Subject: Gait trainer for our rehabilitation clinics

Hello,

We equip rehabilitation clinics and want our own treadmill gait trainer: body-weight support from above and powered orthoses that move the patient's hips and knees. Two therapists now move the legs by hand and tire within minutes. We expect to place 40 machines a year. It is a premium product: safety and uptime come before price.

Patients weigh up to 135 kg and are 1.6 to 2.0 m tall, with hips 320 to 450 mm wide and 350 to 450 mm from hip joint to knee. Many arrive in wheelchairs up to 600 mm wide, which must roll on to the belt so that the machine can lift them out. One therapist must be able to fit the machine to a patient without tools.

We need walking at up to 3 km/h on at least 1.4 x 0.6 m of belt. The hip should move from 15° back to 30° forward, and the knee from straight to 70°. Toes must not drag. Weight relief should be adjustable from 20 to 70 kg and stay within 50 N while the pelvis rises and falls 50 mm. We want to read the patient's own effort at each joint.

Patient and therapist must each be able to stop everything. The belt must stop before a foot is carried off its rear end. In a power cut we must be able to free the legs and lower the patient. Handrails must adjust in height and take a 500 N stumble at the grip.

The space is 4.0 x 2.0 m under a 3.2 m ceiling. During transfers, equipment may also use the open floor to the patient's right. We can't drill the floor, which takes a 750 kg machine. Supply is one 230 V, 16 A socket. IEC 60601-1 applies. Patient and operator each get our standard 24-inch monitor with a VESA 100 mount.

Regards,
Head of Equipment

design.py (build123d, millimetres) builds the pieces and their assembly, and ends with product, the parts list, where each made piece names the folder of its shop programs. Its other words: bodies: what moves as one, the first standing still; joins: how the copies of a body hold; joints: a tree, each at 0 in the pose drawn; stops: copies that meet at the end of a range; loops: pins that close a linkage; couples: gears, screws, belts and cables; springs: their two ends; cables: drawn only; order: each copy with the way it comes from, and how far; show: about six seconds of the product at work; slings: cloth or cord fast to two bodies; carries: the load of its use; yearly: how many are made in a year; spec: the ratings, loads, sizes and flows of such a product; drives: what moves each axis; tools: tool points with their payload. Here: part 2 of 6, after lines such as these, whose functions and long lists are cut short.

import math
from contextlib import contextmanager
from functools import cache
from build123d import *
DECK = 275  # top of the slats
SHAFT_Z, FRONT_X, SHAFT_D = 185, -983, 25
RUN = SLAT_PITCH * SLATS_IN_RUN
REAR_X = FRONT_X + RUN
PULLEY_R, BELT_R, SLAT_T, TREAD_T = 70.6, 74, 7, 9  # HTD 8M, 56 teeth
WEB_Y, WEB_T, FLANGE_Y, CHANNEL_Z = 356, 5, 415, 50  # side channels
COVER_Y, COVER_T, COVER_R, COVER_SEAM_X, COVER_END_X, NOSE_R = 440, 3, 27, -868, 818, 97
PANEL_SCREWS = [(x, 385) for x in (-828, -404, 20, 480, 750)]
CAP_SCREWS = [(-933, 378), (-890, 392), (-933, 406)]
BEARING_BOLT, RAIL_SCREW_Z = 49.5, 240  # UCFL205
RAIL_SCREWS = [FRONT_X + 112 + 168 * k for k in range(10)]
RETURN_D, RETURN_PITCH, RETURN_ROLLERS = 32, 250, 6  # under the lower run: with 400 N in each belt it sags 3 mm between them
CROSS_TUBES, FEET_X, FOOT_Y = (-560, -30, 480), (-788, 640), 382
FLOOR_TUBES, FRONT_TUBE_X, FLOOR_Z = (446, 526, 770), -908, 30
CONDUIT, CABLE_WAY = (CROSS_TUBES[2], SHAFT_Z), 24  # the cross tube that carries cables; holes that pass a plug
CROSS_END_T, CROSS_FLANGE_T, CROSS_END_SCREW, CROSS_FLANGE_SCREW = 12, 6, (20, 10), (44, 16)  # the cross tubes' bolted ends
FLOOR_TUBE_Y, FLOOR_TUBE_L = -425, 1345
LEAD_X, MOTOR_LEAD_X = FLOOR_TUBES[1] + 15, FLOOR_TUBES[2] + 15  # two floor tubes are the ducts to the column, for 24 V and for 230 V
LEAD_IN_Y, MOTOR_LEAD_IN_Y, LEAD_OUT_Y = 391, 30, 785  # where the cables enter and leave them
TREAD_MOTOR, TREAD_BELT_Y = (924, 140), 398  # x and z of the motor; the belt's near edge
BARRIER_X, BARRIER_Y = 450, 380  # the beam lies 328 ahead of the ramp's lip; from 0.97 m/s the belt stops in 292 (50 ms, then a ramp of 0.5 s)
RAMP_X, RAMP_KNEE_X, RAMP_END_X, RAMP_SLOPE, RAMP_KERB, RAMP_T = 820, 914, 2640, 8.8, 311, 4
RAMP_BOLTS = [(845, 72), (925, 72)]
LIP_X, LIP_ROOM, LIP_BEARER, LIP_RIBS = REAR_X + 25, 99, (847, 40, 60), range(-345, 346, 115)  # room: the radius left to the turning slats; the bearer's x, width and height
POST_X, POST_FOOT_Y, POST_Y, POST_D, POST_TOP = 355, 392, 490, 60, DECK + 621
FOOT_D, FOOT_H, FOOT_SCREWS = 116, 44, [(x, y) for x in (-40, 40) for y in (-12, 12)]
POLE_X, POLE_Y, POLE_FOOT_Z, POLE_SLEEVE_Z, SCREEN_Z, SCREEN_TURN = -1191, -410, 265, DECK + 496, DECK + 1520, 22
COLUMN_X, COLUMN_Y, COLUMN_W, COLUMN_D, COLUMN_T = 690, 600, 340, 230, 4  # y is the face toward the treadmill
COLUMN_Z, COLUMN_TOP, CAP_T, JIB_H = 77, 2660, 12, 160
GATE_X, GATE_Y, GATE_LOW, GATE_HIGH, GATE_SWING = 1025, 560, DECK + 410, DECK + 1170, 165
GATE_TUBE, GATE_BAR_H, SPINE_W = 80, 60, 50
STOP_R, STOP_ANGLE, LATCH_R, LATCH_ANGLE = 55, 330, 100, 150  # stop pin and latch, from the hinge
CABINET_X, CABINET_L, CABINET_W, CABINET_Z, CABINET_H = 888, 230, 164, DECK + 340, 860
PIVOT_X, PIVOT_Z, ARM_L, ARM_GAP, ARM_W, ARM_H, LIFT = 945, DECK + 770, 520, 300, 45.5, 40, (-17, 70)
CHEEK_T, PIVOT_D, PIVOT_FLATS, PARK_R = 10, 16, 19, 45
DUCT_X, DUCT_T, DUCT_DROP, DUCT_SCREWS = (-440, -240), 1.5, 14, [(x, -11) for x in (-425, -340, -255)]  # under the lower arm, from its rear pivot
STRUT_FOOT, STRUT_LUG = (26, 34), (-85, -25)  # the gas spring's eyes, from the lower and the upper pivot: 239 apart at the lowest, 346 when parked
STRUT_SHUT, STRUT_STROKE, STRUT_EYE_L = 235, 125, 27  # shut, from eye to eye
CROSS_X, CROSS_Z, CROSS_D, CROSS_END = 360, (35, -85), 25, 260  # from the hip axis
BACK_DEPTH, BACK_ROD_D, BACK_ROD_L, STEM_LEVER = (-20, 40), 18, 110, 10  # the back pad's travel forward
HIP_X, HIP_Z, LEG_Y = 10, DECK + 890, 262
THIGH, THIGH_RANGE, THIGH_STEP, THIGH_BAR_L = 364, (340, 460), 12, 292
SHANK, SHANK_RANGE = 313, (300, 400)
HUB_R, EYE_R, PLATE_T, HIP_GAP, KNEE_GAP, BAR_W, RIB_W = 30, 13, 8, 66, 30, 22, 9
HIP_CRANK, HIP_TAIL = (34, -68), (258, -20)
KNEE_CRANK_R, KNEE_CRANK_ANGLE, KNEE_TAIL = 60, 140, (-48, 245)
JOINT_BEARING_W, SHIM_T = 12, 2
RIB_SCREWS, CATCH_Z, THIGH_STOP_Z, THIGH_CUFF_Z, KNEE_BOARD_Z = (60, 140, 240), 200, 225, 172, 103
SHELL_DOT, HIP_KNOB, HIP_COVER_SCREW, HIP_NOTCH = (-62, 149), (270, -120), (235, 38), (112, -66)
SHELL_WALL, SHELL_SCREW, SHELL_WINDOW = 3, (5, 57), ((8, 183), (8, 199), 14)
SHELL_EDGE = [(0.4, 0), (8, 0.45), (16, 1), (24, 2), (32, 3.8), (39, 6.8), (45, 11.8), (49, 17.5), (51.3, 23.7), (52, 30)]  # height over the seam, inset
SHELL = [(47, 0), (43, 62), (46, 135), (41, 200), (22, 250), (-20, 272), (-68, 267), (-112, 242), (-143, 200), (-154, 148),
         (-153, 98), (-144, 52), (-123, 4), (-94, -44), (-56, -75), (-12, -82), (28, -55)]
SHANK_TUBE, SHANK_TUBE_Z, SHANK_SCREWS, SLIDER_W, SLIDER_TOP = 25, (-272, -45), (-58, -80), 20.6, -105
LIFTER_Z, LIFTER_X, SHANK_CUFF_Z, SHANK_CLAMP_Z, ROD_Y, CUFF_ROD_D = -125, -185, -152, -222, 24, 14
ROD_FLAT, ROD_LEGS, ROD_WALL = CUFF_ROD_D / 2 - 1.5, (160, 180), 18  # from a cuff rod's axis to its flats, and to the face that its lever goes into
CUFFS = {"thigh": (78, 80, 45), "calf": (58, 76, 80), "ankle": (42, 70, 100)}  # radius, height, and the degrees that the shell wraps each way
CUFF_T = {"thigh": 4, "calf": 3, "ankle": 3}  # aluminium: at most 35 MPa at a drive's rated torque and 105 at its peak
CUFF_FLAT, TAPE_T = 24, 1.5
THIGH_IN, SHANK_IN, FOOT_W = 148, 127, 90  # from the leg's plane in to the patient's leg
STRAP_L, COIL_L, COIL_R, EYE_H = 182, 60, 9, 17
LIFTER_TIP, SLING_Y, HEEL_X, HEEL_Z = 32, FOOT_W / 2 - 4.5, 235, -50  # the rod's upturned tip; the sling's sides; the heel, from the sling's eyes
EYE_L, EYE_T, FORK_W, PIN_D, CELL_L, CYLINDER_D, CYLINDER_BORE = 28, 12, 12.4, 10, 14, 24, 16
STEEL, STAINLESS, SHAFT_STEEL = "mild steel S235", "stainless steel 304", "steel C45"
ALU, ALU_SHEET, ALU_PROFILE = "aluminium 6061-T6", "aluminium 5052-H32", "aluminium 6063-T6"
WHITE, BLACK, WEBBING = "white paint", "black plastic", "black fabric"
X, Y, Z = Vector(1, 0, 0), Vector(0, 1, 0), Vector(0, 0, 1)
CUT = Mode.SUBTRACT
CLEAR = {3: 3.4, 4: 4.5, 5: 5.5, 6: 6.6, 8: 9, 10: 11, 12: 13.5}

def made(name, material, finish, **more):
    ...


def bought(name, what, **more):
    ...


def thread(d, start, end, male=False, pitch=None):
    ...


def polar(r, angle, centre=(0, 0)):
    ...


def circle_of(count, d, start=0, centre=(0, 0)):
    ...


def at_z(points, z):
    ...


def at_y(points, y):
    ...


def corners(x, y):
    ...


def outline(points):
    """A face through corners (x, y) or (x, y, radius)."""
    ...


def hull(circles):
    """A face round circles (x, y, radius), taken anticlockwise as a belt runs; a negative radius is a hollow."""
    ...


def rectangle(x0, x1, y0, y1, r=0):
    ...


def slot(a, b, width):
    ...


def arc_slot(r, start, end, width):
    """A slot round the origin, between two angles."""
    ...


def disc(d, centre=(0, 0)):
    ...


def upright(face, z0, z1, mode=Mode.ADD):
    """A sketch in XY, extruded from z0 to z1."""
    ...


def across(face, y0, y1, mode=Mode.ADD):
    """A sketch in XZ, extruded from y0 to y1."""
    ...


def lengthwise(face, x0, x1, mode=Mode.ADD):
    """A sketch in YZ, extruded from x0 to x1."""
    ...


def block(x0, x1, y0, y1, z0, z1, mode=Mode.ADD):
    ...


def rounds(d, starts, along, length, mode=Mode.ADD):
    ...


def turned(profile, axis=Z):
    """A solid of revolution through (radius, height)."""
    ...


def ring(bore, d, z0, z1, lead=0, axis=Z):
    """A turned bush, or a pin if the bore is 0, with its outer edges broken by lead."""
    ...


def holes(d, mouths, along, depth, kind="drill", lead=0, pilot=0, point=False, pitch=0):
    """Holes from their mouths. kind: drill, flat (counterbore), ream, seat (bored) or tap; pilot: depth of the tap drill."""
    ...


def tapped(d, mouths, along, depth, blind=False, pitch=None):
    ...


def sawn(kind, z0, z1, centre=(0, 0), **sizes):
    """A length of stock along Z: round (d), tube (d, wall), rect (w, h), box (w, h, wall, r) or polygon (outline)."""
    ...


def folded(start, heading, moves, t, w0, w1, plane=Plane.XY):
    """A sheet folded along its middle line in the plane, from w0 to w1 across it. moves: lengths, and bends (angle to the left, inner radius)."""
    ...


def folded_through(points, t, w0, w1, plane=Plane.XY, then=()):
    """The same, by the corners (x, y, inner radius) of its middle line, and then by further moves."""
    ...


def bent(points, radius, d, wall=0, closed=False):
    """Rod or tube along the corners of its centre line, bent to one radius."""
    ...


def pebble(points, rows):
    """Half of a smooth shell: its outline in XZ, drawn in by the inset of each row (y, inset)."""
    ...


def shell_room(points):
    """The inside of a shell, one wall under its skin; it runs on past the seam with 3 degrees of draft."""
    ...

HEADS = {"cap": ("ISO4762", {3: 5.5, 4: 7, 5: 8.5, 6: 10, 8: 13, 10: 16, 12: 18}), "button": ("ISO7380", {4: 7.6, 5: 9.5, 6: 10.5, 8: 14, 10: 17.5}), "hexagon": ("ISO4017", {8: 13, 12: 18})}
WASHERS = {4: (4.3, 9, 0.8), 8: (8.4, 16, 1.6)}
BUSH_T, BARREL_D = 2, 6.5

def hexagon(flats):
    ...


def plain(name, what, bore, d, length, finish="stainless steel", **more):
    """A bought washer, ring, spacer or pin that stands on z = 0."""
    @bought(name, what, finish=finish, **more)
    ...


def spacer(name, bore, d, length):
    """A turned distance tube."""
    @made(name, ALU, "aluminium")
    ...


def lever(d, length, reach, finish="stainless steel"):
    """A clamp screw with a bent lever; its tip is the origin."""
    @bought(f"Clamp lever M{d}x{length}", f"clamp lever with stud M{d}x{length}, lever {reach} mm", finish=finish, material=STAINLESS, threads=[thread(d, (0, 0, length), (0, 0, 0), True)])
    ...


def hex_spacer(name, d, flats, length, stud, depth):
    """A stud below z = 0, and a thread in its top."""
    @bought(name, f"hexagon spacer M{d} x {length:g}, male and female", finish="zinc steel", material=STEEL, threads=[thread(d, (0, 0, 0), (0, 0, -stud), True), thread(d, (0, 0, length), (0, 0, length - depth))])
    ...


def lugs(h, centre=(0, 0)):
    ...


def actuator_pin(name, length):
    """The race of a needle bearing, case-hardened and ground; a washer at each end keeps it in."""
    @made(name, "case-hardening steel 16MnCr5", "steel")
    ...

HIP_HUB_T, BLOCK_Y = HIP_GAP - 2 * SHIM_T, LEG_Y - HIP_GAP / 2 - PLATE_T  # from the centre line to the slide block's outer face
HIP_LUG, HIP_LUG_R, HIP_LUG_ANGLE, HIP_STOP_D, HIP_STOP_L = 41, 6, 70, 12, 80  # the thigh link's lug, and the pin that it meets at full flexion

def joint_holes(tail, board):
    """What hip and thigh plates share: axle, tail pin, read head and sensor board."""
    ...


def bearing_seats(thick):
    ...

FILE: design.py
@made("Thigh link", ALU, "aluminium")
def make_thigh_link():
    """Hip hub, crank fork and the bar that slides in the thigh; the origin is the hip axis."""
    w, t = BAR_W / 2 - 0.05, KNEE_GAP / 2 - 0.05
    with BuildPart() as p:
        across(hull([(0, 0, HUB_R), (-w - 20, -45, -20), (2 - w, 2 - THIGH_BAR_L, 2), (w - 2, 2 - THIGH_BAR_L, 2), (w + 8.5, -87, -8.5), (*HIP_CRANK, EYE_R)]), -t, t)
        across(disc(2 * HUB_R), -HIP_HUB_T / 2, HIP_HUB_T / 2)
        hollow = polar(HIP_LUG_R + 6, HIP_LUG_ANGLE - 90, polar(34.2, HIP_LUG_ANGLE))
        across(hull([(0, 0, HUB_R), (*hollow, -6), (*polar(HIP_LUG, HIP_LUG_ANGLE), HIP_LUG_R)]), -t, t)  # the lug that ends flexion
        lengthwise(rectangle(-FORK_W / 2, FORK_W / 2, -100, -34, 5.5), 14, 50, CUT)
        across(slot(*[(0, THIGH_STOP_Z - length) for length in THIGH_RANGE], 6.2), -t, 5 - t, CUT)
        across(slot(*[(0, THIGH_STOP_Z - length) for length in THIGH_RANGE], 6.2), t - 5, t, CUT)
        bearing_seats(HIP_HUB_T)
        holes(PIN_D, at_y([HIP_CRANK], t), -Y, 2 * t, "ream", 0.3)
        holes(6.1, [(w, 0, CATCH_Z - length) for length in range(THIGH_RANGE[0], THIGH_RANGE[1] + 1, THIGH_STEP)], -X, 7, point=True)
    return p.part


RIB_X = BAR_W / 2 + RIB_W / 2
THIGH_CLAMP_SCREWS, THIGH_LEVER_X = corners(RIB_X, 14), 65  # they go through the plate into the ribs
RIB_HOLES = sorted({*RIB_SCREWS, *(THIGH_CUFF_Z + z for _, z in THIGH_CLAMP_SCREWS)})
SHELL_SEAT = SHELL_EDGE[-1][0] - 4  # under the heads of the shell's screws
make_knee_sleeve = spacer("Knee sleeve", 8.5, 13, SHELL_SEAT - WASHERS[8][2] - KNEE_GAP / 2 - PLATE_T - 2)  # the knee's screw clamps the plate through it


@made("Thigh plate", ALU, "aluminium")
def make_thigh_plate():
    """Two of them and two ribs are the thigh's sleeve; the origin is the knee axis."""
    w = BAR_W / 2 + RIB_W
    with BuildPart() as p:
        across(hull([(0, 0, 36), (w + 20, 40, -20), (w - 6, 248, 6), (*KNEE_TAIL, 12), (*SHELL_DOT, 11), (-w - 12, 120, -12), (-w - 12, 38, -12)]), 0, PLATE_T)
        across(slot((-40, 165), (-37, 215), 18), 0, PLATE_T, CUT)
        joint_holes(KNEE_TAIL, (0, KNEE_BOARD_Z))
        holes(CLEAR[5], [(s * RIB_X, 0, z) for s in (-1, 1) for z in RIB_HOLES], Y, PLATE_T)
        tapped(8, at_y([SHELL_DOT], 0), Y, PLATE_T)
        tapped(6, [(0, 0, THIGH_STOP_Z)], Y, PLATE_T)
        tapped(4, at_y([SHELL_SCREW], 0), Y, PLATE_T)
    return p.part


def thigh_rib(foot_front, foot_rear):
    across(outline([(-RIB_W / 2, foot_front), (RIB_W / 2, foot_rear), (RIB_W / 2, 252), (-RIB_W / 2, 252)]), -KNEE_GAP / 2, KNEE_GAP / 2)
    for s in (-1, 1):
        tapped(5, [(0, s * KNEE_GAP / 2, z) for z in RIB_HOLES], -s * Y, 10, True)


@made("Front rib", ALU, "aluminium")
def make_front_rib():
    """Its foot stops the crank when the knee is straight."""
    normal = math.radians(KNEE_CRANK_ANGLE) - math.acos((HUB_R - EYE_R) / KNEE_CRANK_R)
    with BuildPart() as p:
        thigh_rib(*[(HUB_R + 0.1 - (s * RIB_W / 2 - RIB_X) * math.cos(normal)) / math.sin(normal) for s in (-1, 1)])
    return p.part


@made("Rear rib", ALU, "aluminium")
def make_rear_rib():
    with BuildPart() as p:
        thigh_rib(42, 42)
        tapped(12, [(RIB_W / 2, 0, CATCH_Z)], -X, RIB_W, pitch=1.5)
    return p.part


@made("Thigh cuff clamp", ALU, "aluminium")
def make_thigh_cuff_clamp():
    """Its +y face lies on the thigh plate; the lever comes from that side, behind the shell."""
    foot, x0, x1 = RIB_X + 5.5, THIGH_LEVER_X - 11, THIGH_LEVER_X + 11
    with BuildPart() as p:
        across(outline([(-foot, -20, 4), (foot, -20, 4), (foot, -10, 4), (x1, -10, 2), (x1, 10, 2), (foot, 10, 4), (foot, 20, 4), (-foot, 20, 4)]), -10, 10)
        across(rectangle(x0, x1, -10, 10, 2), 10, ROD_WALL)
        holes(CUFF_ROD_D + 0.1, [(x1, 0, 0)], -X, x1 + foot)
        holes(CLEAR[5], at_y(THIGH_CLAMP_SCREWS, -10), Y, 20)
        tapped(8, [(THIGH_LEVER_X, ROD_WALL, 0)], -Y, ROD_WALL - 4)
    return p.part


def thigh_shell(side):
    """The half on that side of the leg's plane; left and right legs share both."""
    top, plate = SHELL_EDGE[-1][0], KNEE_GAP / 2 + PLATE_T
    with BuildPart() as p:
        add(pebble(SHELL, SHELL_EDGE))
        turned([(0, 36), (39, 36), (32, top + 2, 3), (0, top + 2)], Y)
        add(shell_room(SHELL), mode=CUT)
        for centre, boss, bore, foot in (((0, 0), 22, 13.4, plate + 2), (SHELL_DOT, 22, CLEAR[8], plate), (SHELL_SCREW, 10, CLEAR[4], plate)):
            rounds(boss, at_y([centre], foot), Y, top - 1 - foot)
            rounds(bore, at_y([centre], foot), Y, 40, CUT)
        rounds(17, at_y([(0, 0), SHELL_DOT], SHELL_SEAT - WASHERS[8][2]), Y, 20, CUT)
        rounds(8, at_y([SHELL_SCREW], SHELL_SEAT), Y, 20, CUT)
        across(slot(*SHELL_WINDOW), top - 8, top + 1, CUT)
        across(outline([(-150, 10), (-150, -100), (70, -100), (70, 24), (20, 24)]), -1, 19, CUT)
        block(-15, 50, -1, plate + 0.5, 236, 290, CUT)
        rounds(18, [(-88, 0, 235)], Z, 40, CUT)
        block(12, 60, -1, plate + 21, THIGH_CUFF_Z - 11, THIGH_CUFF_Z + 11, CUT)
        rounds(20, [(30, 0, CATCH_Z - 1)], X, 30, CUT)
        if side < 0:
            mirror(about=Plane.XZ, mode=Mode.REPLACE)
    return p.part


@made("Left thigh shell", "PA12", WHITE)
def make_left_thigh_shell():
    return thigh_shell(-1)


@made("Right thigh shell", "PA12", WHITE)
def make_right_thigh_shell():
    return thigh_shell(1)


# ================================================================ shank, cuffs and foot lifter: the origin is the knee axis
KNEE_CRANK, HEAD_T = polar(KNEE_CRANK_R, KNEE_CRANK_ANGLE), KNEE_GAP - 2 * SHIM_T
make_knee_crank_pin = actuator_pin("Knee crank pin", HEAD_T)


@made("Shank head", ALU, "aluminium")
def make_shank_head():
    """Knee hub, crank fork and the spigot for the shank tube."""
    w, spigot, shoulder = SHANK_TUBE / 2, SLIDER_W / 2, SHANK_TUBE_Z[1]
    with BuildPart() as p:
        across(hull([(0, 0, HUB_R), (*KNEE_CRANK, EYE_R)]), -HEAD_T / 2, HEAD_T / 2)
        across(hull([(0, 0, HUB_R), (-w - 10, -34, -10), (-w, shoulder, 0), (w, shoulder, 0), (w + 10, -34, -10)]), -HEAD_T / 2, HEAD_T / 2)
        block(-spigot, spigot, -spigot, spigot, -90, shoulder)
        across(outline([polar(math.hypot(r, 30), KNEE_CRANK_ANGLE + math.degrees(math.atan2(s * 30, r))) for r, s in ((31, -1), (80, -1), (80, 1), (31, 1))]), -FORK_W / 2, FORK_W / 2, CUT)
        bearing_seats(HEAD_T)
        holes(PIN_D, at_y([KNEE_CRANK], HEAD_T / 2), -Y, HEAD_T, "ream", 0.3)
        tapped(6, [(0, spigot, z) for z in SHANK_SCREWS], -Y, SLIDER_W)
    return p.part


@made("Shank tube", STAINLESS, "stainless steel")
def make_shank_tube():
    with BuildPart() as p:
        sawn("box", *SHANK_TUBE_Z, w=SHANK_TUBE, h=SHANK_TUBE, wall=2, r=2)
        holes(CLEAR[6], [(0, SHANK_TUBE / 2, z) for z in (*SHANK_SCREWS, SHANK_CLAMP_Z)], -Y, SHANK_TUBE)
    return p.part


def rod_eye(z, length):
    """The bore for a cuff rod, and the thread for the lever that bears on its flat."""
    holes(CUFF_ROD_D + 0.1, [(length / 2, ROD_Y, z)], -X, length)
    tapped(8, [(0, ROD_Y + ROD_WALL, z)], -Y, ROD_WALL - 4)


@made("Shank slider", ALU, "aluminium")
def make_shank_slider():
    w = SLIDER_W / 2
    with BuildPart() as p:
        lengthwise(outline([(-w, SLIDER_TOP, 1), (-w, -SHANK, 1), (ROD_Y + ROD_WALL, -SHANK, 3), (ROD_Y + ROD_WALL, 24 - SHANK, 3), (w, 24 - SHANK, 4), (w, SLIDER_TOP, 1)]), -w, w)
        across(slot(*[(0, SHANK_CLAMP_Z + length - SHANK) for length in SHANK_RANGE], 6.2), -w, 5 - w, CUT)
        rod_eye(12 - SHANK, SLIDER_W)
    return p.part


def collar(face):
    """20 high round the shank tube, with reliefs in the corners."""
    w = SHANK_TUBE / 2 + 0.25
    upright(face, -10, 10)
    block(-w, w, -w, w, -10, 10, CUT)
    rounds(6.4, at_z(corners(w - 2, w - 2), -10), Z, 20, CUT)


@made("Length collar", ALU, "aluminium")
def make_length_collar():
    with BuildPart() as p:
        collar(rectangle(-18, 18, -21, 21, 5))
        for s in (-1, 1):
            tapped(6, [(0, s * 21, 0)], -s * Y, 9)
    return p.part


@made("Cuff collar", ALU, "aluminium")
def make_cuff_collar():
    with BuildPart() as p:
        collar(rectangle(-20, 20, -21, ROD_Y + ROD_WALL, 5))
        rod_eye(0, 40)
        for s in (-1, 1):  # the lever goes in at the front, on either leg
            tapped(6, [(s * 20, 0, 0)], -s * X, 8)
    return p.part


@made("Lifter bracket", ALU, "aluminium")
def make_lifter_bracket():
    with BuildPart() as p:
        collar(outline([(21, -19, 5), (21, 19, 5), (-19, 19, 5), (-30, 10, 10), (LIFTER_X - 16, 10, 4), (LIFTER_X - 16, -10, 4), (-30, -10, 10), (-19, -19, 5)]))
        holes(CUFF_ROD_D + 0.1, [(LIFTER_X, 10, 0)], -Y, 20)
        tapped(6, [(21, 0, 0)], -X, 9)
        tapped(6, [(LIFTER_X - 16, 0, 0)], X, 12)
    return p.part


@made("Lifter rod", STAINLESS, "stainless steel")
def make_lifter_rod():
    """Its inner end is turned up, along X, and keeps the straps on."""
    reach = SHANK_IN + FOOT_W / 2 + 33
    with BuildPart() as p:
        bent([(0, 0, -16), (0, 0, reach), (LIFTER_TIP, 0, reach)], 20, CUFF_ROD_D)
    return p.part


STRAP_TAPER = math.degrees(math.asin((CUFF_ROD_D / 2 - 2) / STRAP_L))


@made("Lifter strap", "fabric", WEBBING)
def make_lifter_strap():
    """Loop-faced webbing, over the rod and through the spring's upper eye; the hook tape on its short end sets its length."""
    taper = STRAP_TAPER
    with BuildPart() as p:
        folded(polar(3, -taper, polar(40, 90 - taper, (0, -STRAP_L))), -90 - taper, [40, (2 * taper - 180, 2), STRAP_L * math.cos(math.radians(taper)), (-180 - 2 * taper, CUFF_ROD_D / 2), STRAP_L - 42], 2, -12.5, 12.5, Plane.XZ)
    return p.part


@bought("Lifter tape", "sew-on hook tape 25 x 110", finish=WEBBING, material="fabric")
def make_lifter_tape():
    with BuildPart() as p:
        upright(rectangle(5, 115, -12.5, 12.5, 3), 0, TAPE_T)
    return p.part


LIFTER_SPRING = "extension spring 2 x 20 x 60, stainless, with eyes for 25 mm webbing"
make_spring_thimble = plain("Spring thimble", LIFTER_SPRING, 4, 7, 26, BLACK, material="acetal (POM)")


@bought("Lifter spring", LIFTER_SPRING, finish="stainless steel", material=STAINLESS)
def make_lifter_spring():
    turns = 14
    with BuildPart() as p:
        coil = Edge.make_helix(COIL_L / turns, COIL_L, COIL_R, center=(0, 0, -COIL_L))
        add(Solid.sweep(Face(Wire.make_circle(1, Plane(coil @ 0, z_dir=coil % 0))), Wire([coil]), is_frenet=True))
        for z, up, side in ((0, 1, Y), (-COIL_L, -1, X)):
            neck, bar = Z * (z - 3 * up), Z * (z + EYE_H * up)
            for s in (-1, 1):
                leg = bar + side * (s * 15.5) - neck - side * (s * COIL_R)
                rounds(2.4, [neck + side * (s * COIL_R)], leg, leg.length)
            rounds(4, [bar - side * 17], side, 34)
    return p.part


@made("Foot sling", "fabric", WEBBING)
def make_foot_sling():
    """Goes under the forefoot; its ends are sewn shut round the springs' lower eyes."""
    with BuildPart() as p:
        folded(polar(35, -79, polar(4.5, 191, (-FOOT_W / 2, 0))), 101, [35, (-191, 3.5), 52, (90, 24), FOOT_W - 59, (90, 24), 52, (-191, 3.5), 35], 2, -19, 19, Plane.YZ)
        for s in (-1, 1):
            across(outline([(s * 12, 6), (s * 12, -10), (s * 19, -30), (s * 22, 6)]), -FOOT_W, FOOT_W, CUT)
    return p.part


@made("Heel strap", "fabric", WEBBING)
def make_heel_strap():
    """Loop-faced webbing, sewn to one side of the sling; it runs round the heel and closes on the hook tape of the other side, so that the sling can't work off over the toes."""
    r = SLING_Y + 1 + TAPE_T / 2
    with BuildPart() as p:
        folded((-15, -SLING_Y - 2), 0, [HEEL_X + 15 - r, (180, r), HEEL_X - r - 30], 2, -12.5, 12.5)
    return p.part


@made("Instep strap", "fabric", WEBBING)
def make_instep_strap():
    """Elastic webbing, which shuts the sling over the forefoot."""
    y = SLING_Y - 2
    with BuildPart() as p:
        folded((-y, -48), 90, [20, (-90, 24), 2 * y - 50, (-90, 24), 20], 2, -12.5, 12.5, Plane.YZ)
    return p.part


make_rod_lever = lever(8, 16, 55)


@made("Cuff rod", "alloy steel 42CrMo4", "chrome")
def make_cuff_rod():
    """Hardened to 36 HRC. The levers bear on its flats, which keep it from turning and end before its tips"""
    ahead, inward = ROD_LEGS
    with BuildPart() as p:
        bent([(-ahead, 0, 0), (0, 0, 0), (0, inward, 0)], 22, CUFF_ROD_D)
        block(10 - ahead, -26, -ROD_FLAT, -10, -8, 8, CUT)
        block(ROD_FLAT, 10, 60, inward - 6, -8, 8, CUT)
    return p.part


@made("Cuff holder", ALU, "aluminium")
def make_cuff_holder():
    """The rod passes along Y; the cuff sits on its front."""
    with BuildPart() as p:
        across(outline([(-22, -24, 2), (-16, -24, 2), (-16, -14, 6), (ROD_WALL, -14, 4), (ROD_WALL, 14, 4), (-16, 14, 6), (-16, 24, 2), (-22, 24, 2)]), -20, 20)
        holes(CUFF_ROD_D + 0.1, [(0, 20, 0)], -Y, 40)
        tapped(8, [(ROD_WALL, 0, 0)], -X, ROD_WALL - 4)
        tapped(5, [(-22, 0, s * 19) for s in (-1, 1)], X, 8)
    return p.part


LOOP_W, LOOP_BAR = 12, 3  # the loop in a cuff's strap


def plate_seat(size, radius):
    """Where the screw of a cuff's plate passes that radius, and the way out along it."""
    r, _, wrap = CUFFS[size]
    angle = wrap - math.degrees(22 / r)
    return Vector(polar(radius, angle, (0, CUFF_FLAT / 2))), Vector(polar(1, angle)), angle


def cuff(size):
    """One cuff round the origin; +y is the inside of the leg. The plate clamps its loop-faced strap to the shell there, and the strap closes on the hook tape outside."""
    (r, h, wrap), wall = CUFFS[size], CUFF_T[size]
    _, out, seat = plate_seat(size, r)

    def arc(radius, t, start, moves, high):
        """From an angle on, anticlockwise."""
        folded(polar(radius + t / 2, start, (0, math.copysign(CUFF_FLAT / 2, start))), start + 90, moves, t, -high / 2, high / 2)

    @made(f"{size.capitalize()} cuff shell", ALU_SHEET, "black paint")
    def make_cuff_shell():
        with BuildPart() as p:
            arc(r - wall, wall, -wrap, [(wrap, r - wall), CUFF_FLAT, (wrap, r - wall)], h)
            holes(CLEAR[5], [(r, 0, s * 19) for s in (-1, 1)], -X, wall)
            holes(BARREL_D - 0.1, [plate_seat(size, r)[0]], -out, wall + 0.5)
        return p.part

    @made(f"{size.capitalize()} cuff pad", "foam", "black foam")
    def make_cuff_pad():
        with BuildPart() as p:
            arc(r - wall - 6, 6, -wrap - 10, [(wrap + 10, r - wall - 6), CUFF_FLAT, (wrap + 10, r - wall - 6)], h + 8)
            holes(12, [(r - wall, 0, s * 19) for s in (-1, 1)], -X, 6)
        return p.part

    @made(f"{size.capitalize()} cuff strap", "fabric", WEBBING)
    def make_cuff_strap():
        start, rise = seat - math.degrees(20 / r), math.degrees(math.asin(TAPE_T / CUFF_FLAT))
        with BuildPart() as p:
            arc(r, 2, start, [(180 - rise - start, r), math.sqrt(CUFF_FLAT ** 2 - TAPE_T ** 2), (125 + rise, r + TAPE_T)], h)
            holes(CLEAR[5], [plate_seat(size, r + 2)[0]], -out, 2.5)
        return p.part

    @made(f"{size.capitalize()} cuff plate", "ABS", "dark grey plastic")
    def make_cuff_plate():
        half = math.degrees(15 / r)
        with BuildPart() as p:
            folded(polar(5, seat - half - 90, polar(r + 3.5, seat - half, (0, CUFF_FLAT / 2))), seat - half + 90, [5, (2 * half, r + 2), 5], 3, -25, 25)
            holes(CLEAR[5], [plate_seat(size, r + 5)[0]], -out, 3.5)
            ahead = seat + math.degrees(10 / r)
            extrude(Plane(polar(r, ahead, (0, CUFF_FLAT / 2)), Z, polar(1, ahead)) * slot((-16, 0), (16, 0), 3), 8, mode=CUT)
        return p.part

    @bought(f"{size.capitalize()} cuff loop", f"sew-on webbing loop for {h} mm, curved, acetal", finish="light grey plastic", material="acetal (POM)")
    def make_cuff_loop():
        """Sewn into the strap; only its ends show."""
        start, span, bar = wrap + math.degrees(2 / r), math.degrees(LOOP_W / r), math.degrees(LOOP_BAR / r)
        with BuildPart() as p:
            arc(r - 2, 2, start, [(span, r - 2)], h + 2 * LOOP_BAR)
            with BuildPart(mode=CUT):
                arc(r - 3, 4, start + bar, [(span - 2 * bar, r - 3)], h)
        return p.part

    @bought(f"{size.capitalize()} cuff tape", f"self-adhesive hook tape 50 x {math.radians(145) * r:.0f}", finish=WEBBING, material="fabric")
    def make_cuff_tape():
        with BuildPart() as p:
            arc(r, TAPE_T, -165, [(145, r)], 50)
        return p.part
    return make_cuff_shell, make_cuff_pad, make_cuff_strap, make_cuff_plate, make_cuff_loop, make_cuff_tape


make_thigh_cuff_shell, make_thigh_cuff_pad, make_thigh_cuff_strap, make_thigh_cuff_plate, make_thigh_cuff_loop, make_thigh_cuff_tape = cuff("thigh")
make_calf_cuff_shell, make_calf_cuff_pad, make_calf_cuff_strap, make_calf_cuff_plate, make_calf_cuff_loop, make_calf_cuff_tape = cuff("calf")
make_ankle_cuff_shell, make_ankle_cuff_pad, make_ankle_cuff_strap, make_ankle_cuff_plate, make_ankle_cuff_loop, make_ankle_cuff_tape = cuff("ankle")


# ================================================================ parallelogram and pelvis carrier
FRONT_PIVOT_X = PIVOT_X - ARM_L
PARK = polar(PARK_R, -LIFT[1], (0, ARM_GAP))  # the parking pin, from the lower front pivot
CROSS_RODS = [(HIP_X + CROSS_X - FRONT_PIVOT_X, HIP_Z + z - PIVOT_Z) for z in CROSS_Z]
POST_SCREWS = [(CROSS_RODS[0][0], z) for z in (-20, 95, 215, 315)]
BACK_Z = DECK + 1255 - PIVOT_Z
LIFT_STOPS = [polar(ARM_H / 2 + 6, 270 - LIFT[0], polar(42, 180 - LIFT[0])), polar(ARM_H / 2 + 6, 90 - LIFT[1], polar(45, 180 - LIFT[1], (0, ARM_GAP)))]
# With the cord balancer it floats the 460 N of legs and carrier within 60 N
GAS_SPRING = f"gas spring 14/28 with grease chamber, 1900 N extended and 2500 N shut, stroke {STRUT_STROKE}, {STRUT_SHUT + STRUT_STROKE} long between its 10 mm eyes"
PIVOT_GRIP, PIVOT_L = SPINE_W + 2 * CHEEK_T + 0.5, 93  # the nut seats on the pin's shoulder, and leaves the arm free
KEEPER_X = -(PIVOT_FLATS + HEADS["cap"][1][5]) / 2 - 0.25  # a screw's head beside a flat keeps each pivot pin from turning
make_strut_spacer = spacer("Strut spacer", 10.2, 16, (SPINE_W - FORK_W) / 2)
make_stem_collar = spacer("Stem collar", 10.5, 40, 12)


def lift_arm():
    """From its rear pivot forward."""
    across(slot((0, 0), (-ARM_L, 0), ARM_H), -ARM_W / 2, ARM_W / 2)
    holes(20, [(x, ARM_W / 2, 0) for x in (0, -ARM_L)], -Y, ARM_W, "ream", 0.5)


@made("Lower arm", ALU, WHITE)
def make_lower_arm():
    with BuildPart() as p:
        lift_arm()
        for s in (-1, 1):
            tapped(4, at_y(DUCT_SCREWS, s * ARM_W / 2), -s * Y, 9, True)
    return p.part


@made("Upper arm", ALU, WHITE)
def make_upper_arm():
    x, z = STRUT_LUG
    with BuildPart() as p:
        lift_arm()
        across(outline([(x - 6, z - 13, 10), (x + 6, z - 13, 10), (x + 21, -ARM_H / 2, 10), (x + 30, -ARM_H / 2), (x, 0), (x - 30, -ARM_H / 2), (x - 21, -ARM_H / 2, 10)]), -ARM_W / 2, ARM_W / 2)
        upright(slot((x - 28, 0), (x + 45, 0), FORK_W), z - 20, z + 12, CUT)
        holes(10.2, [(x, ARM_W / 2, z)], -Y, ARM_W)
        holes(8.5, [(PARK_R - ARM_L, -ARM_W / 2, 0)], Y, 10, point=True)
    return p.part


@made("Cable duct", ALU_SHEET, WHITE)
def make_cable_duct():
    """Holds the four leg cables under the lower arm."""
    y, z = (ARM_W + DUCT_T) / 2 + 0.05, -ARM_H / 2 - DUCT_DROP - DUCT_T / 2
    with BuildPart() as p:
        folded_through([(-y, -4), (-y, z, 2), (y, z, 2), (y, -4)], DUCT_T, *DUCT_X, Plane.YZ)
        for s in (-1, 1):
            holes(5, at_y(DUCT_SCREWS, s * (y + DUCT_T / 2)), -s * Y, DUCT_T)
    return p.part


@made("Pivot pin", STAINLESS, "stainless steel", threads=[thread(12, (0, 0, -PIVOT_GRIP), (0, 0, -PIVOT_L), True)])
def make_pivot_pin():
    r, grip = PIVOT_D / 2 - 0.02, PIVOT_GRIP
    with BuildPart() as p:
        turned([(0, -PIVOT_L), (5, -PIVOT_L), (6, 1 - PIVOT_L), (6, -grip), (r - 0.5, -grip), (r, 0.5 - grip), (r, 0), (12, 0), (12, 5), (11, 6), (0, 6)])
        for s in (-1, 1):
            block(s * PIVOT_FLATS / 2, s * 13, -13, 13, 0, 6, CUT)
    return p.part


@bought("Gas spring tube", GAS_SPRING, finish="black paint", grams=420)
def make_gas_spring_tube():
    mouth = STRUT_SHUT - STRUT_EYE_L - 3
    with BuildPart() as p:
        rounds(20, [(0, -6, 0)], Y, 12)
        turned([(0, 6), (5.5, 6), (5.5, STRUT_EYE_L - 3), (14, STRUT_EYE_L), (14, mouth), (0, mouth)])
        holes(14.05, [(0, 0, mouth)], -Z, mouth - STRUT_EYE_L - 8)
        holes(10.05, [(0, 6, 0)], -Y, 12)
    return p.part


@bought("Gas spring rod", GAS_SPRING, finish="chrome", grams=200)
def make_gas_spring_rod():
    piston = STRUT_EYE_L + 8 - STRUT_SHUT
    with BuildPart() as p:
        rounds(20, [(0, -6, 0)], Y, 12)
        turned([(0, piston), (7, piston), (7, -STRUT_EYE_L - 2), (5.5, -STRUT_EYE_L), (5.5, -7), (0, -7)])
        holes(10.05, [(0, 6, 0)], -Y, 12)
    return p.part


@made("Carrier cheek", ALU, WHITE)
def make_carrier_cheek():
    """The origin is the lower front pivot."""
    front = CROSS_RODS[0][0] - 24
    with BuildPart() as p:
        across(hull([(front + 8, -28, 8), (0, -10, 26), (*PARK, 18), (0, ARM_GAP + 6, 26), (front + 8, ARM_GAP + 24, 8)]), 0, CHEEK_T)
        across(slot((-8, 55), (-2, 205), 26), 0, CHEEK_T, CUT)
        holes(PIVOT_D, [(0, 0, 0), (0, 0, ARM_GAP)], Y, CHEEK_T, "ream")
        holes(CROSS_D + 0.5, at_y(CROSS_RODS, 0), Y, CHEEK_T)
        holes(CLEAR[8], at_y(POST_SCREWS, 0), Y, CHEEK_T)
        tapped(16, at_y([PARK], 0), Y, CHEEK_T, pitch=1.5)
        tapped(5, [(KEEPER_X, 0, z) for z in (0, ARM_GAP)], Y, CHEEK_T)
    return p.part


@made("Back post", ALU, WHITE)
def make_back_post():
    """Holds the cross rods between the cheeks, the pelvic pad between those, and the back pad in its slot."""
    x, w, top = CROSS_RODS[0][0], SPINE_W / 2, DECK + 1375 - PIVOT_Z
    with BuildPart() as p:
        sawn("rect", -36, top, (x, 0), w=48, h=SPINE_W)
        block(x - 24, x + 2, -w, w, ARM_GAP + 32, top, CUT)
        lengthwise(slot((0, BACK_Z - 60), (0, BACK_Z + 85), 10.4), x, x + 25, CUT)
        holes(CROSS_D, at_y(CROSS_RODS, w), -Y, SPINE_W, "ream", 0.5)
        for s in (-1, 1):
            tapped(8, at_y(POST_SCREWS, s * w), -s * Y, 17, True)
        tapped(8, [(x - 24, 0, z) for _, z in CROSS_RODS], X, 16)
        holes(6, [(x + 13, w, top - 12)], -Y, SPINE_W)
        holes(10.5, [(x + 24, 0, HIP_Z - PIVOT_Z)], -X, 48)
    return p.part


@bought("Cross rod", f"hardened ground shaft {CROSS_D} x {2 * CROSS_END}, hard chromed, ends tapped M8", finish="chrome", material="hardened shaft steel",
        threads=[thread(8, (0, 0, s * CROSS_END), (0, 0, s * (CROSS_END - 20))) for s in (-1, 1)])
def make_cross_rod():
    with BuildPart() as p:
        ring(0, CROSS_D - 0.04, -CROSS_END, CROSS_END, 1)
        for s in (-1, 1):
            holes(8, [(0, 0, s * CROSS_END)], -s * Z, 20)
    return p.part


BACK_STEM_L, BACK_T, BACK_FLAT = 175, 5, BACK_ROD_D / 2 - 1.5


@made("Back rod", STAINLESS, "stainless steel")
def make_back_rod():
    """The stem's lever bears on its flat, whose far end keeps the stem from coming off."""
    with BuildPart() as p:
        ring(0, BACK_ROD_D - 0.06, 0, BACK_ROD_L, 0.5)
        block(BACK_FLAT, BACK_ROD_D, -10, 10, STEM_LEVER - 5, STEM_LEVER + BACK_DEPTH[1] - BACK_DEPTH[0] + 4, CUT)
        tapped(10, [(0, 0, 0)], Z, 20, True)
    return p.part


@made("Back stem", ALU, WHITE)
def make_back_stem():
    """Slides on the back rod, to bring the patient's hips on to the robot's axis."""
    with BuildPart() as p:
        turned([(0, 0), (18, 0), (18, 2 * STEM_LEVER), (12.5, 2 * STEM_LEVER + 4), (12.5, BACK_STEM_L - 0.5), (12, BACK_STEM_L), (0, BACK_STEM_L)])
        holes(BACK_ROD_D, [(0, 0, 0)], Z, BACK_ROD_L + 3, lead=0.5, point=True)
        tapped(8, [(0, 0, BACK_STEM_L)], -Z, 16, True)
        tapped(8, [(18, 0, STEM_LEVER)], -X, 12)
    return p.part


@made("Back plate", ALU_SHEET, "black paint")
def make_back_plate():
    with BuildPart() as p:
        upright(rectangle(-125, 125, -80, 80, 40), 0, BACK_T)
        holes(CLEAR[8], [(0, 0, 0)], Z, BACK_T)
    return p.part


@made("Back pad", "foam", "black foam")
def make_back_pad():
    with BuildPart() as p:
        upright(rectangle(-130, 130, -85, 85, 45), 0, 20)
        holes(20, [(0, 0, 0)], Z, 20)
    return p.part


@bought("Back pad knob", "clamp lever with stud M10x50, lever 70 mm", finish=BLACK, material="zinc", threads=[thread(10, (0, 0, 0), (0, 0, -50), True)])
def make_back_pad_knob():
    with BuildPart() as p:
        turned([(0, -50), (5, -50), (5, 0), (11, 0), (11, 24), (8, 28), (0, 28)])
        rounds(11, [(0, 0, 16)], Vector(1, 0, 0.3), 70)
    return p.part


# ================================================================ gate: a welded frame that swings beside the column
END_T, LUG_T, HINGE_PLAY, LATCH_STROKE = 15, 15, 1, 14
GATE_SHIMS, GATE_SHIM_T = 5, 1  # 0 to 10 of them under the lower bush take up the weldments' lengths, and set the play under the upper lug
LUG_Z = (GATE_LOW - END_T - BUSH_T - GATE_SHIMS * GATE_SHIM_T - LUG_T, GATE_HIGH + END_T + BUSH_T + HINGE_PLAY)
HINGE_POST_W, HINGE_POST_D, HINGE_POST_Y = 40, 100, COLUMN_Y + 95  # on the column's side wall
BAR_L = GATE_Y - GATE_TUBE / 2 - SPINE_W / 2
SPINE_Z = (CABINET_Z + 5, CABINET_Z + CABINET_H - 5)
PILLAR_X, PILLAR_Z = 20, [DECK + h for h in (380, 780, 1080)]
LEG_DRIVES, GATE_TERMINAL, GATE_TERMINAL_L = [(x, z) for z in (744, 884) for x in (62, 104)], (86, 650), 56  # ahead of the spine, and over the floor
DRIVE_PLATE_SCREWS, DRIVE_PLATE_T, DRIVE_PILLAR_L = [(x, z) for x in (5, 25) for z in (700, 930)], 6, 35
HINGE_SCREWS, LATCH_PIN_D, LATCH_TAPER, LATCH_BUSH_D = circle_of(3, 40, 30), 12, 1.4, 18
HATCH_H, HATCH_W, HATCH_D, HATCH_SCREW = 185, 138, 40, 54


@made("Gate stile", STEEL, WHITE)
def make_gate_stile():
    with BuildPart() as p:
        sawn("box", 0, GATE_HIGH - GATE_LOW, w=GATE_TUBE, h=GATE_TUBE, wall=4, r=8)
    return p.part


@made("Gate bar", STEEL, WHITE)
def make_gate_bar():
    with BuildPart() as p:
        sawn("box", 0, BAR_L, w=60, h=GATE_BAR_H, wall=4, r=8)
        holes(6, [(0, GATE_BAR_H / 2, BAR_L / 2)], -Y, GATE_BAR_H)
    return p.part


@made("Gate gusset", STEEL, WHITE)
def make_gate_gusset():
    with BuildPart() as p:
        upright(outline([(8, 0), (60, 0), (60, 6), (6, 60), (0, 60), (0, 8)]), -3, 3)
    return p.part

@made("Gate spine", STEEL, WHITE)
def make_gate_spine():
    with BuildPart() as p:
        sawn("box", 0, SPINE_Z[1] - SPINE_Z[0], w=GATE_TUBE, h=SPINE_W, wall=4, r=8)
        for s in (-1, 1):
            tapped(4, [(PILLAR_X, s * SPINE_W / 2, z - SPINE_Z[0]) for z in PILLAR_Z], -s * Y, 4)
        tapped(4, [(-x, -SPINE_W / 2, z - SPINE_Z[0]) for x, z in DRIVE_PLATE_SCREWS], Y, 4)
    return p.part


@made("Gate cheek", STEEL, WHITE)
def make_gate_cheek():
    """The origin is the lower rear pivot."""
    lap = GATE_X - 5 - PIVOT_X
    with BuildPart() as p:
        across(outline([(-50, -62, 12), (lap, -62, 6), (lap, ARM_GAP + 15, 6), (38, ARM_GAP + 15, 10), (26, ARM_GAP + 70, 10), (-28, ARM_GAP + 70, 14), (-28, 60, 30), (-50, 0, 30)]), 0, CHEEK_T)
        holes(PIVOT_D, [(0, 0, 0), (0, 0, ARM_GAP)], Y, CHEEK_T, "ream")
        holes(12, at_y(LIFT_STOPS, 0), Y, CHEEK_T, "ream")
        holes(10.5, at_y([STRUT_FOOT], 0), Y, CHEEK_T)
        tapped(5, [(KEEPER_X, 0, z) for z in (0, ARM_GAP)], Y, CHEEK_T)
    return p.part


@made("Hinge disc", STEEL, WHITE)
def make_hinge_disc():
    """Shuts the foot of the stile: bush seat, and the slot that limits the swing."""
    ends = (STOP_ANGLE - GATE_SWING + 0.3, STOP_ANGLE - 0.3)
    with BuildPart() as p:
        upright(disc(2 * STOP_R + 48), 0, END_T)
        upright(arc_slot(STOP_R, *ends, 16.8), 0, END_T, CUT)
        holes(24, [(0, 0, END_T)], -Z, END_T, "ream", 0.5)
    return p.part


@made("Latch disc", STEEL, WHITE)
def make_latch_disc():
    """Shuts the head of the stile. The hole that holds the gate open is shallow, so that the latch's switch closes only on a shut gate."""
    with BuildPart() as p:
        upright(disc(2 * LATCH_R + 44), 0, END_T)
        holes(24, [(0, 0, END_T)], -Z, END_T, "ream", 0.5)
        holes(LATCH_BUSH_D, [(*polar(LATCH_R, LATCH_ANGLE), END_T)], -Z, END_T, "ream", 0.5)
        holes(11, [(*polar(LATCH_R, LATCH_ANGLE - GATE_SWING), END_T)], -Z, 6, point=True)
    return p.part


@bought("Latch bush", f"hardened locating bush {LATCH_BUSH_D} x {END_T} for a conical index pin {LATCH_PIN_D}", finish="blackened steel", material="hardened shaft steel")
def make_latch_bush():
    """The cone seats without play, and at under 6 degrees it holds itself in."""
    mouth, r = LATCH_PIN_D / 2 - LATCH_TAPER * (BUSH_T + HINGE_PLAY) / LATCH_STROKE, LATCH_BUSH_D / 2 + 0.02
    with BuildPart() as p:
        turned([(mouth - LATCH_TAPER * END_T / LATCH_STROKE, 0), (r - 0.5, 0), (r, 0.8), (r, END_T), (mouth, END_T)])
    return p.part


@made("Hinge lug", STEEL, WHITE)
def make_hinge_lug():
    """Lies across the end of a hinge post, which takes its bending and twist down to the column's flange."""
    x, y, back = COLUMN_X + COLUMN_W / 2 - GATE_X, COLUMN_Y - GATE_Y, HINGE_POST_Y + HINGE_POST_D / 2 + 8 - GATE_Y
    with BuildPart() as p:
        upright(hull([(0, 0, STOP_R + 24), (x + HINGE_POST_W + 8, back, 0), (x, back, 0), (x, y + 15, 0)]), 0, LUG_T)
        holes(20, [(0, 0, LUG_T)], -Z, LUG_T, "ream", 0.5)
        holes(16, at_z([polar(STOP_R, STOP_ANGLE)], LUG_T), -Z, LUG_T, "ream")
        tapped(20, at_z([polar(LATCH_R, LATCH_ANGLE)], LUG_T), -Z, LUG_T, pitch=1.5)
        tapped(6, at_z(HINGE_SCREWS, LUG_T), -Z, LUG_T)
    return p.part


make_gate_shim = plain("Gate shim", f"shim ring DIN 988 20 x 28 x {GATE_SHIM_T}, hardened", 20.1, 28, GATE_SHIM_T, "steel")


@made("Hinge pin", STAINLESS, "stainless steel")
def make_hinge_pin():
    tip = -LUG_T - 2 * GATE_SHIMS * GATE_SHIM_T - BUSH_T - END_T
    with BuildPart() as p:
        turned([(0, tip), (9, tip), (9.98, tip + 1), (9.98, 0), (27, 0), (27, 5.5), (26.5, 6), (0, 6)])
        holes(CLEAR[6], at_z(HINGE_SCREWS, 6), -Z, 6)
    return p.part


@made("Cabinet lid", STEEL, WHITE)
def make_cabinet_lid():
    """Round the spine's axis; the upper arm rises in front of it."""
    with BuildPart() as p:
        upright(rectangle(CABINET_X + 40 - GATE_X, CABINET_X + CABINET_L - 3 - GATE_X, 3 - CABINET_W / 2, CABINET_W / 2 - 3, 10), 0, 3)
        holes(10, [(0, 0, 0)], Z, 3)
    return p.part


def cabinet_side(side, back):
    """The origin is on the spine's axis, at the cabinet's foot."""
    front, rear, y = CABINET_X + 1 - GATE_X, CABINET_X + CABINET_L - 1 - GATE_X, side * (CABINET_W / 2 - 1)
    folded_through([(front, side * 0.5), (front, y, 10), *([(rear, y, 10), (rear, -y)] if back else [(rear - 2, y)])], 2, 0, CABINET_H)
    block(front - 2, front + 2, 0, side * 39, PIVOT_Z - 85 - CABINET_Z, CABINET_H, CUT)
    block(front - 2, front + 2, 0, side * 40, 25, HATCH_H - 25, CUT)
    holes(5.5, [(PILLAR_X, y + side, z - CABINET_Z) for z in PILLAR_Z], -side * Y, 2)
    holes(5.4, [(front - 1, side * HATCH_SCREW, HATCH_H / 2)], X, 2)


@made("Near cabinet side", ALU_SHEET, WHITE)
def make_near_cabinet_side():
    with BuildPart() as p:
        cabinet_side(-1, True)
    return p.part


@made("Far cabinet side", ALU_SHEET, WHITE)
def make_far_cabinet_side():
    """Its notches pass the gate bars and the hose."""
    with BuildPart() as p:
        cabinet_side(1, False)
        for z0, z1 in ((GATE_LOW - 1, GATE_LOW + GATE_BAR_H + 62), (GATE_HIGH - GATE_BAR_H - 36, GATE_HIGH + 1)):
            block(-32, 120, 62, 90, z0 - CABINET_Z, z1 - CABINET_Z, CUT)
        holes(28, [(-62, CABINET_W / 2, 60)], -Y, 2)
    return p.part


@made("Plug cover", "PA12", WHITE)
def make_plug_cover():
    """Shuts the hand hole in front of the lower leg drives, where their supply is plugged in."""
    with BuildPart() as p:
        for inset, mode in ((0, Mode.ADD), (SHELL_WALL, CUT)):
            with BuildPart(mode=mode) as skin:
                upright(rectangle(inset - HATCH_W / 2, HATCH_W / 2 - inset, inset - HATCH_H / 2, HATCH_H / 2 - inset, 18 - inset), 0, HATCH_D - inset)
                fillet(skin.faces().sort_by(Axis.Z)[-1].edges(), 8 - inset)
        spots = [(s * HATCH_SCREW, 0) for s in (-1, 1)]
        rounds(14, at_z(spots, 0), Z, HATCH_D - 1)
        rounds(CLEAR[4], at_z(spots, 0), Z, HATCH_D, CUT)
        rounds(9, at_z(spots, 5), Z, HATCH_D, CUT)
    return p.part


make_cabinet_pillar = hex_spacer("Cabinet pillar", 4, 8, 55, 6, 10)
make_drive_pillar = hex_spacer("Drive pillar", 4, 8, DRIVE_PILLAR_L, 6, 10)


@made("Drive plate", ALU_SHEET, "aluminium")
def make_drive_plate():
    """Stands along the cabinet's near side, so that the drives' plugs face the far side; the origin is the spine's axis at the floor, with x forward."""
    with BuildPart() as p:
        upright(rectangle(-3, 128, GATE_TERMINAL[1] - 20, LEG_DRIVES[-1][1] + 75, 6), 0, DRIVE_PLATE_T)
        holes(CLEAR[4], at_z(DRIVE_PLATE_SCREWS, 0), Z, DRIVE_PLATE_T)
        tapped(4, at_z([q for c in LEG_DRIVES for q in lugs(110, c)] + [(GATE_TERMINAL[0] + y, GATE_TERMINAL[1]) for _, y in lugs(GATE_TERMINAL_L)], 0), Z, DRIVE_PLATE_T)
    return p.part


# ================================================================ treadmill
FLANGE_BEARING = "flange bearing UCFL205, sealed"
TREAD_MOTOR_UNIT = "brushless motor 1500 W 230 V, 110 mm flange, keyed shaft 19 x 55, 4.8 N m rated, 14 N m peak, with encoder and power-off brake 8 N m"
TREAD_PILOT, TREAD_FLANGE_T, TREAD_MOTOR_L, TREAD_MOTOR_SCREWS = 95, 12, 260, circle_of(4, 130, 45)  # the 110 mm frame
TREAD_SHAFT_D, TREAD_KEY_Z, KEY_W, KEY_FLOOR = 19, (20, 52), 6, 6  # key DIN 6885
BIG_R, SMALL_R = 71.05, 16.9  # HTD 5M, 90 and 22 teeth
PULLEY_Y, PULLEY_W, SHAFT_ENDS = 321, 22, (-400, 422)  # the belts' lanes, from the slat's web outward: rollers, screws, teeth
RETURN_X = [FRONT_X + RUN / 2 + (k - (RETURN_ROLLERS - 1) / 2) * RETURN_PITCH for k in range(RETURN_ROLLERS)]
RETURN_Z = SHAFT_Z - BELT_R - SLAT_T - TREAD_T - RETURN_D / 2
CROSS_END_SCREWS, CROSS_FLANGE_SCREWS = corners(*CROSS_END_SCREW), corners(*CROSS_FLANGE_SCREW)
BARRIER_SCREWS = [(s * 11, 0) for s in (-1, 1)]
POST_RIBS, PACKER_T, PAD_PLATE_T, BEARING_T, FRAME_EARTH = (POST_X - 62, POST_X + 62), 4, 12, 13, (660, 150)


def side_channel(side):
    """The origin lies under the patient's hips, on the floor."""
    y, top, flange_from, flange_to = side * (WEB_Y + WEB_T / 2), DECK - WEB_T / 2, FRONT_X + 25, COVER_END_X - 3
    nose, tail, low, high = FRONT_X - 60, TREAD_MOTOR[0] + 62, CHANNEL_Z + 14, DECK - 14
    folded_through([(side * FLANGE_Y, top), (y, top, 6), (y, CHANNEL_Z + WEB_T / 2, 6), (side * FLANGE_Y, CHANNEL_Z + WEB_T / 2)], WEB_T, nose, tail, Plane.YZ)
    front = [(nose - 1, 0), (flange_from, 0), (flange_from, low), (nose, low, 10), (nose, SHAFT_Z - 15, 3), (FRONT_X + 23, SHAFT_Z - 15, 14), (FRONT_X + 23, SHAFT_Z + 15, 14),
             (nose, SHAFT_Z + 15, 3), (nose, high - 35, 20), (nose + 35, high, 20), (flange_from, high), (flange_from, DECK + 1), (nose - 1, DECK + 1)]
    rear = [(tail + 1, 0), (tail + 1, DECK + 1), (flange_to, DECK + 1), (flange_to, SHAFT_Z + 15, 3), (REAR_X - 15, SHAFT_Z + 15, 14), (REAR_X - 15, SHAFT_Z - 15, 14),
            (flange_to + 42, SHAFT_Z - 15, 10), (flange_to + 42, SHAFT_Z + 22, 6), (tail, SHAFT_Z + 22, 6), (tail, low, 6), (flange_to, low), (flange_to, 0)]
    for cut in (front, rear):
        across(outline(cut), -COVER_Y, COVER_Y, CUT)
    for z in (SHAFT_Z - BEARING_BOLT, SHAFT_Z + BEARING_BOLT):
        for x, reach in ((FRONT_X, 13.5), (REAR_X, 5.5)):
            across(rectangle(x - reach, x + reach, z - 5.5, z + 5.5, 1), -COVER_Y, COVER_Y, CUT)
    outer, inward = side * (WEB_Y + WEB_T), -side * Y
    holes(CLEAR[8], [(x, outer, RAIL_SCREW_Z) for x in RAIL_SCREWS] + [(x, outer, RETURN_Z) for x in RETURN_X], inward, WEB_T)
    holes(10.4, at_y(RAMP_BOLTS, outer), inward, WEB_T)
    tapped(5, [(x, side * w, DECK) for x, w in PANEL_SCREWS + CAP_SCREWS], -Z, WEB_T)
    holes(CLEAR[8], [(POST_X + x, side * POST_FOOT_Y + w, DECK) for x, w in FOOT_SCREWS], -Z, WEB_T)
    holes(14, [(POST_X + x, side * POST_FOOT_Y + w, CHANNEL_Z) for x, w in FOOT_SCREWS], Z, WEB_T)
    holes(CABLE_WAY, [(POST_X, side * POST_FOOT_Y, DECK)], -Z, WEB_T)
    holes(12, [(BARRIER_X, side * BARRIER_Y, DECK)], -Z, WEB_T)
    tapped(3, [(BARRIER_X + x, side * BARRIER_Y, DECK) for x, _ in BARRIER_SCREWS], -Z, WEB_T)
    holes(CLEAR[12], [(x, side * FOOT_Y, CHANNEL_Z) for x in FEET_X], Z, WEB_T)
    if side > 0:
        for (x, z), d in [((0, 0), TREAD_PILOT + 1)] + [(spot, CLEAR[8]) for spot in TREAD_MOTOR_SCREWS]:  # the motor slides to tension its belt
            across(slot((x - 6, z), (x + 3, z), d).moved(Pos(*TREAD_MOTOR)), 0, COVER_Y, CUT)
        holes(CLEAR[6], at_y([FRAME_EARTH], outer) + [(x + u, outer, SHAFT_Z + v) for x in CROSS_TUBES for u, v in CROSS_END_SCREWS], inward, WEB_T)
        holes(CABLE_WAY, at_y([CONDUIT], outer), inward, WEB_T)
        holes(CABLE_WAY, [(LEAD_X, LEAD_IN_Y, CHANNEL_Z)], Z, WEB_T)
    else:
        for x in CROSS_TUBES:  # the cross tubes slide in here, through both belts
            across(rectangle(x - 35, x + 35, SHAFT_Z - 25, SHAFT_Z + 25, 6), -COVER_Y, 0, CUT)
        tapped(6, [(x + u, outer, SHAFT_Z + v) for x in CROSS_TUBES for u, v in CROSS_FLANGE_SCREWS], inward, WEB_T)


@made("Left channel", STEEL, WHITE)
def make_left_channel():
    with BuildPart() as p:
        side_channel(-1)
    return p.part


@made("Right channel", STEEL, WHITE)
def make_right_channel():
    with BuildPart() as p:
        side_channel(1)
    return p.part


def box_tube(name, w, h, wall, length, material=STEEL):
    """A plain length of box section, with a vent."""
    @made(name, material, WHITE)
    def make_box_tube():
        with BuildPart() as p:
            sawn("box", 0, length, w=w, h=h, wall=wall, r=2 * wall)
            holes(6, [(0, -h / 2, length / 2)], Y, wall)
        return p.part
    return make_box_tube


make_cross_tube = box_tube("Cross tube", 60, 40, 3, 2 * WEB_Y + WEB_T - CROSS_END_T)
make_lower_hinge_post = box_tube("Lower hinge post", HINGE_POST_W, HINGE_POST_D, 4, LUG_Z[0] - COLUMN_Z)
make_upper_hinge_post = box_tube("Upper hinge post", HINGE_POST_W, HINGE_POST_D, 4, LUG_Z[1] - LUG_Z[0] - LUG_T)
make_front_tube = box_tube("Front tube", 80, 40, 3, 875)
make_pole_outrigger = box_tube("Pole outrigger", 80, 40, 3, FRONT_TUBE_X - POLE_X - 15)
make_ramp_bearer = box_tube("Ramp bearer", 40, 30, 2, 2 * (COVER_Y - RAMP_T), ALU_PROFILE)
make_lip_bearer = box_tube("Lip bearer", *LIP_BEARER[1:], 4, 2 * (COVER_Y - RAMP_T), ALU_PROFILE)


def floor_tube(mouths):
    """Along Z from its left end, with y up; cables pass its top wall at these places across the machine."""
    sawn("box", 0, FLOOR_TUBE_L, w=80, h=40, wall=3, r=6)
    holes(CABLE_WAY + 1, [(FLOOR_TUBES[1] - LEAD_X, 20, y - FLOOR_TUBE_Y) for y in mouths], -Y, 3)


@made("Floor tube", STEEL, WHITE)
def make_floor_tube():
    with BuildPart() as p:
        floor_tube((LEAD_IN_Y, LEAD_OUT_Y))
    return p.part


@made("Motor floor tube", STEEL, WHITE)
def make_motor_floor_tube():
    """Carries the treadmill motor's cable alone, from a gland in its side."""
    with BuildPart() as p:
        floor_tube((LEAD_OUT_Y,))
        tapped(20, [(-40, 0, MOTOR_LEAD_IN_Y - FLOOR_TUBE_Y)], X, 3, pitch=1.5)
    return p.part


@bought("Cable gland", "cable gland M20x1.5 with strain relief, nickel-plated brass, for cables of 8 to 13 mm", finish="stainless steel", material="brass C360", threads=[thread(20, (0, 0, 0), (0, 0, -6), True, 1.5)])
def make_cable_gland():
    with BuildPart() as p:
        turned([(0, -6), (10, -6), (10, 18), (7.5, 23), (0, 23)])
        upright(hexagon(22), 0, 4)
        upright(hexagon(22), 9, 17)
        holes(11.2, [(0, 0, 23)], -Z, 29)
    return p.part


@made("Cross tube end", STEEL, WHITE)
def make_cross_tube_end():
    """Shuts the tube's right end, and is screwed to the inside of the web."""
    with BuildPart() as p:
        upright(rectangle(-30, 30, -20, 20, 6), 0, CROSS_END_T)
        holes(CABLE_WAY, [(0, 0, CROSS_END_T)], -Z, CROSS_END_T)
        tapped(6, at_z(CROSS_END_SCREWS, CROSS_END_T), -Z, CROSS_END_T)
    return p.part


@made("Cross tube flange", STEEL, WHITE)
def make_cross_tube_flange():
    """On the tube's left end; it covers the window in the web from outside."""
    with BuildPart() as p:
        upright(rectangle(-54, 54, -30, 30, 6), 0, CROSS_FLANGE_T)
        holes(CABLE_WAY, [(0, 0, 0)], Z, CROSS_FLANGE_T)
        holes(CLEAR[6], at_z(CROSS_FLANGE_SCREWS, 0), Z, CROSS_FLANGE_T)
    return p.part


@made("Ramp standoff", STEEL, WHITE)
def make_ramp_standoff():
    length = COVER_Y - RAMP_T - WEB_Y - WEB_T
    with BuildPart() as p:
        turned([(0, -4), (4.5, -4), (5, -3.5), (5, 0), (10, 0), (10, length), (0, length)])
        tapped(8, [(0, 0, length)], -Z, 15, True)
    return p.part


@made("Tapped pad", STEEL, WHITE)
def make_tapped_pad():
    """Takes a levelling foot, or the screw that tensions a slat belt."""
    with BuildPart() as p:
        upright(rectangle(-30, 30, -16, 20, 2), 0, PAD_PLATE_T)
        tapped(12, [(0, 0, 0)], Z, PAD_PLATE_T)
    return p.part


def foot_plate(x, y, t):
    with BuildPart() as p:
        upright(rectangle(-x, x, -y, y, 2), 0, t)
        holes(CLEAR[8], at_z(FOOT_SCREWS, 0), Z, t)
        holes(CABLE_WAY, [(0, 0, 0)], Z, t)
    return p.part


@made("Post doubler", STEEL, WHITE)
def make_post_doubler():
    """Under the channel's flange, from rib to rib."""
    return foot_plate(POST_RIBS[1] - POST_X - 3, 23, PAD_PLATE_T)


@made("Post packer", STEEL, WHITE)
def make_post_packer():
    """Holds the post's foot over the side panel, which can then slide out."""
    return foot_plate(49, 20.5, PACKER_T)


@bought("Cable sleeve", f"flanged rubber cable sleeve, bore 20, with a ribbed push-in shank for a {CABLE_WAY} mm hole", finish="black rubber", material="rubber")
def make_cable_sleeve():
    """Lines a cable way; a stop button's cable slides through it as the handrail is set."""
    r, top = CABLE_WAY / 2, PAD_PLATE_T + WEB_T + PACKER_T
    with BuildPart() as p:
        turned([(10, -2), (r + 3, -2), (r + 3, 0), (r + 0.25, 0), (r + 0.25, PAD_PLATE_T - 2), (r - 0.5, PAD_PLATE_T), (r - 0.5, top), (10, top)])
    return p.part


@made("Post rib", STEEL, WHITE)
def make_post_rib():
    with BuildPart() as p:
        w, h = FLANGE_Y - WEB_Y - WEB_T - 8, DECK - CHANNEL_Z - 2 * WEB_T
        upright(outline([(8, 0), (w, 0), (w, h), (8, h), (0, h - 8), (0, 8)]), -3, 3)
    return p.part


COLUMN_BOLTS = [(x, y) for x in (-200, 200) for y in (-90, 90)] + [(x, s * 145) for x in (-110, 110) for s in (-1, 1)]
SOLE_FEET = [(-90, 185), (205, 185)]
LEAD_WAYS = [(x - COLUMN_X, LEAD_OUT_Y - COLUMN_Y - COLUMN_D / 2) for x in (LEAD_X, MOTOR_LEAD_X)]
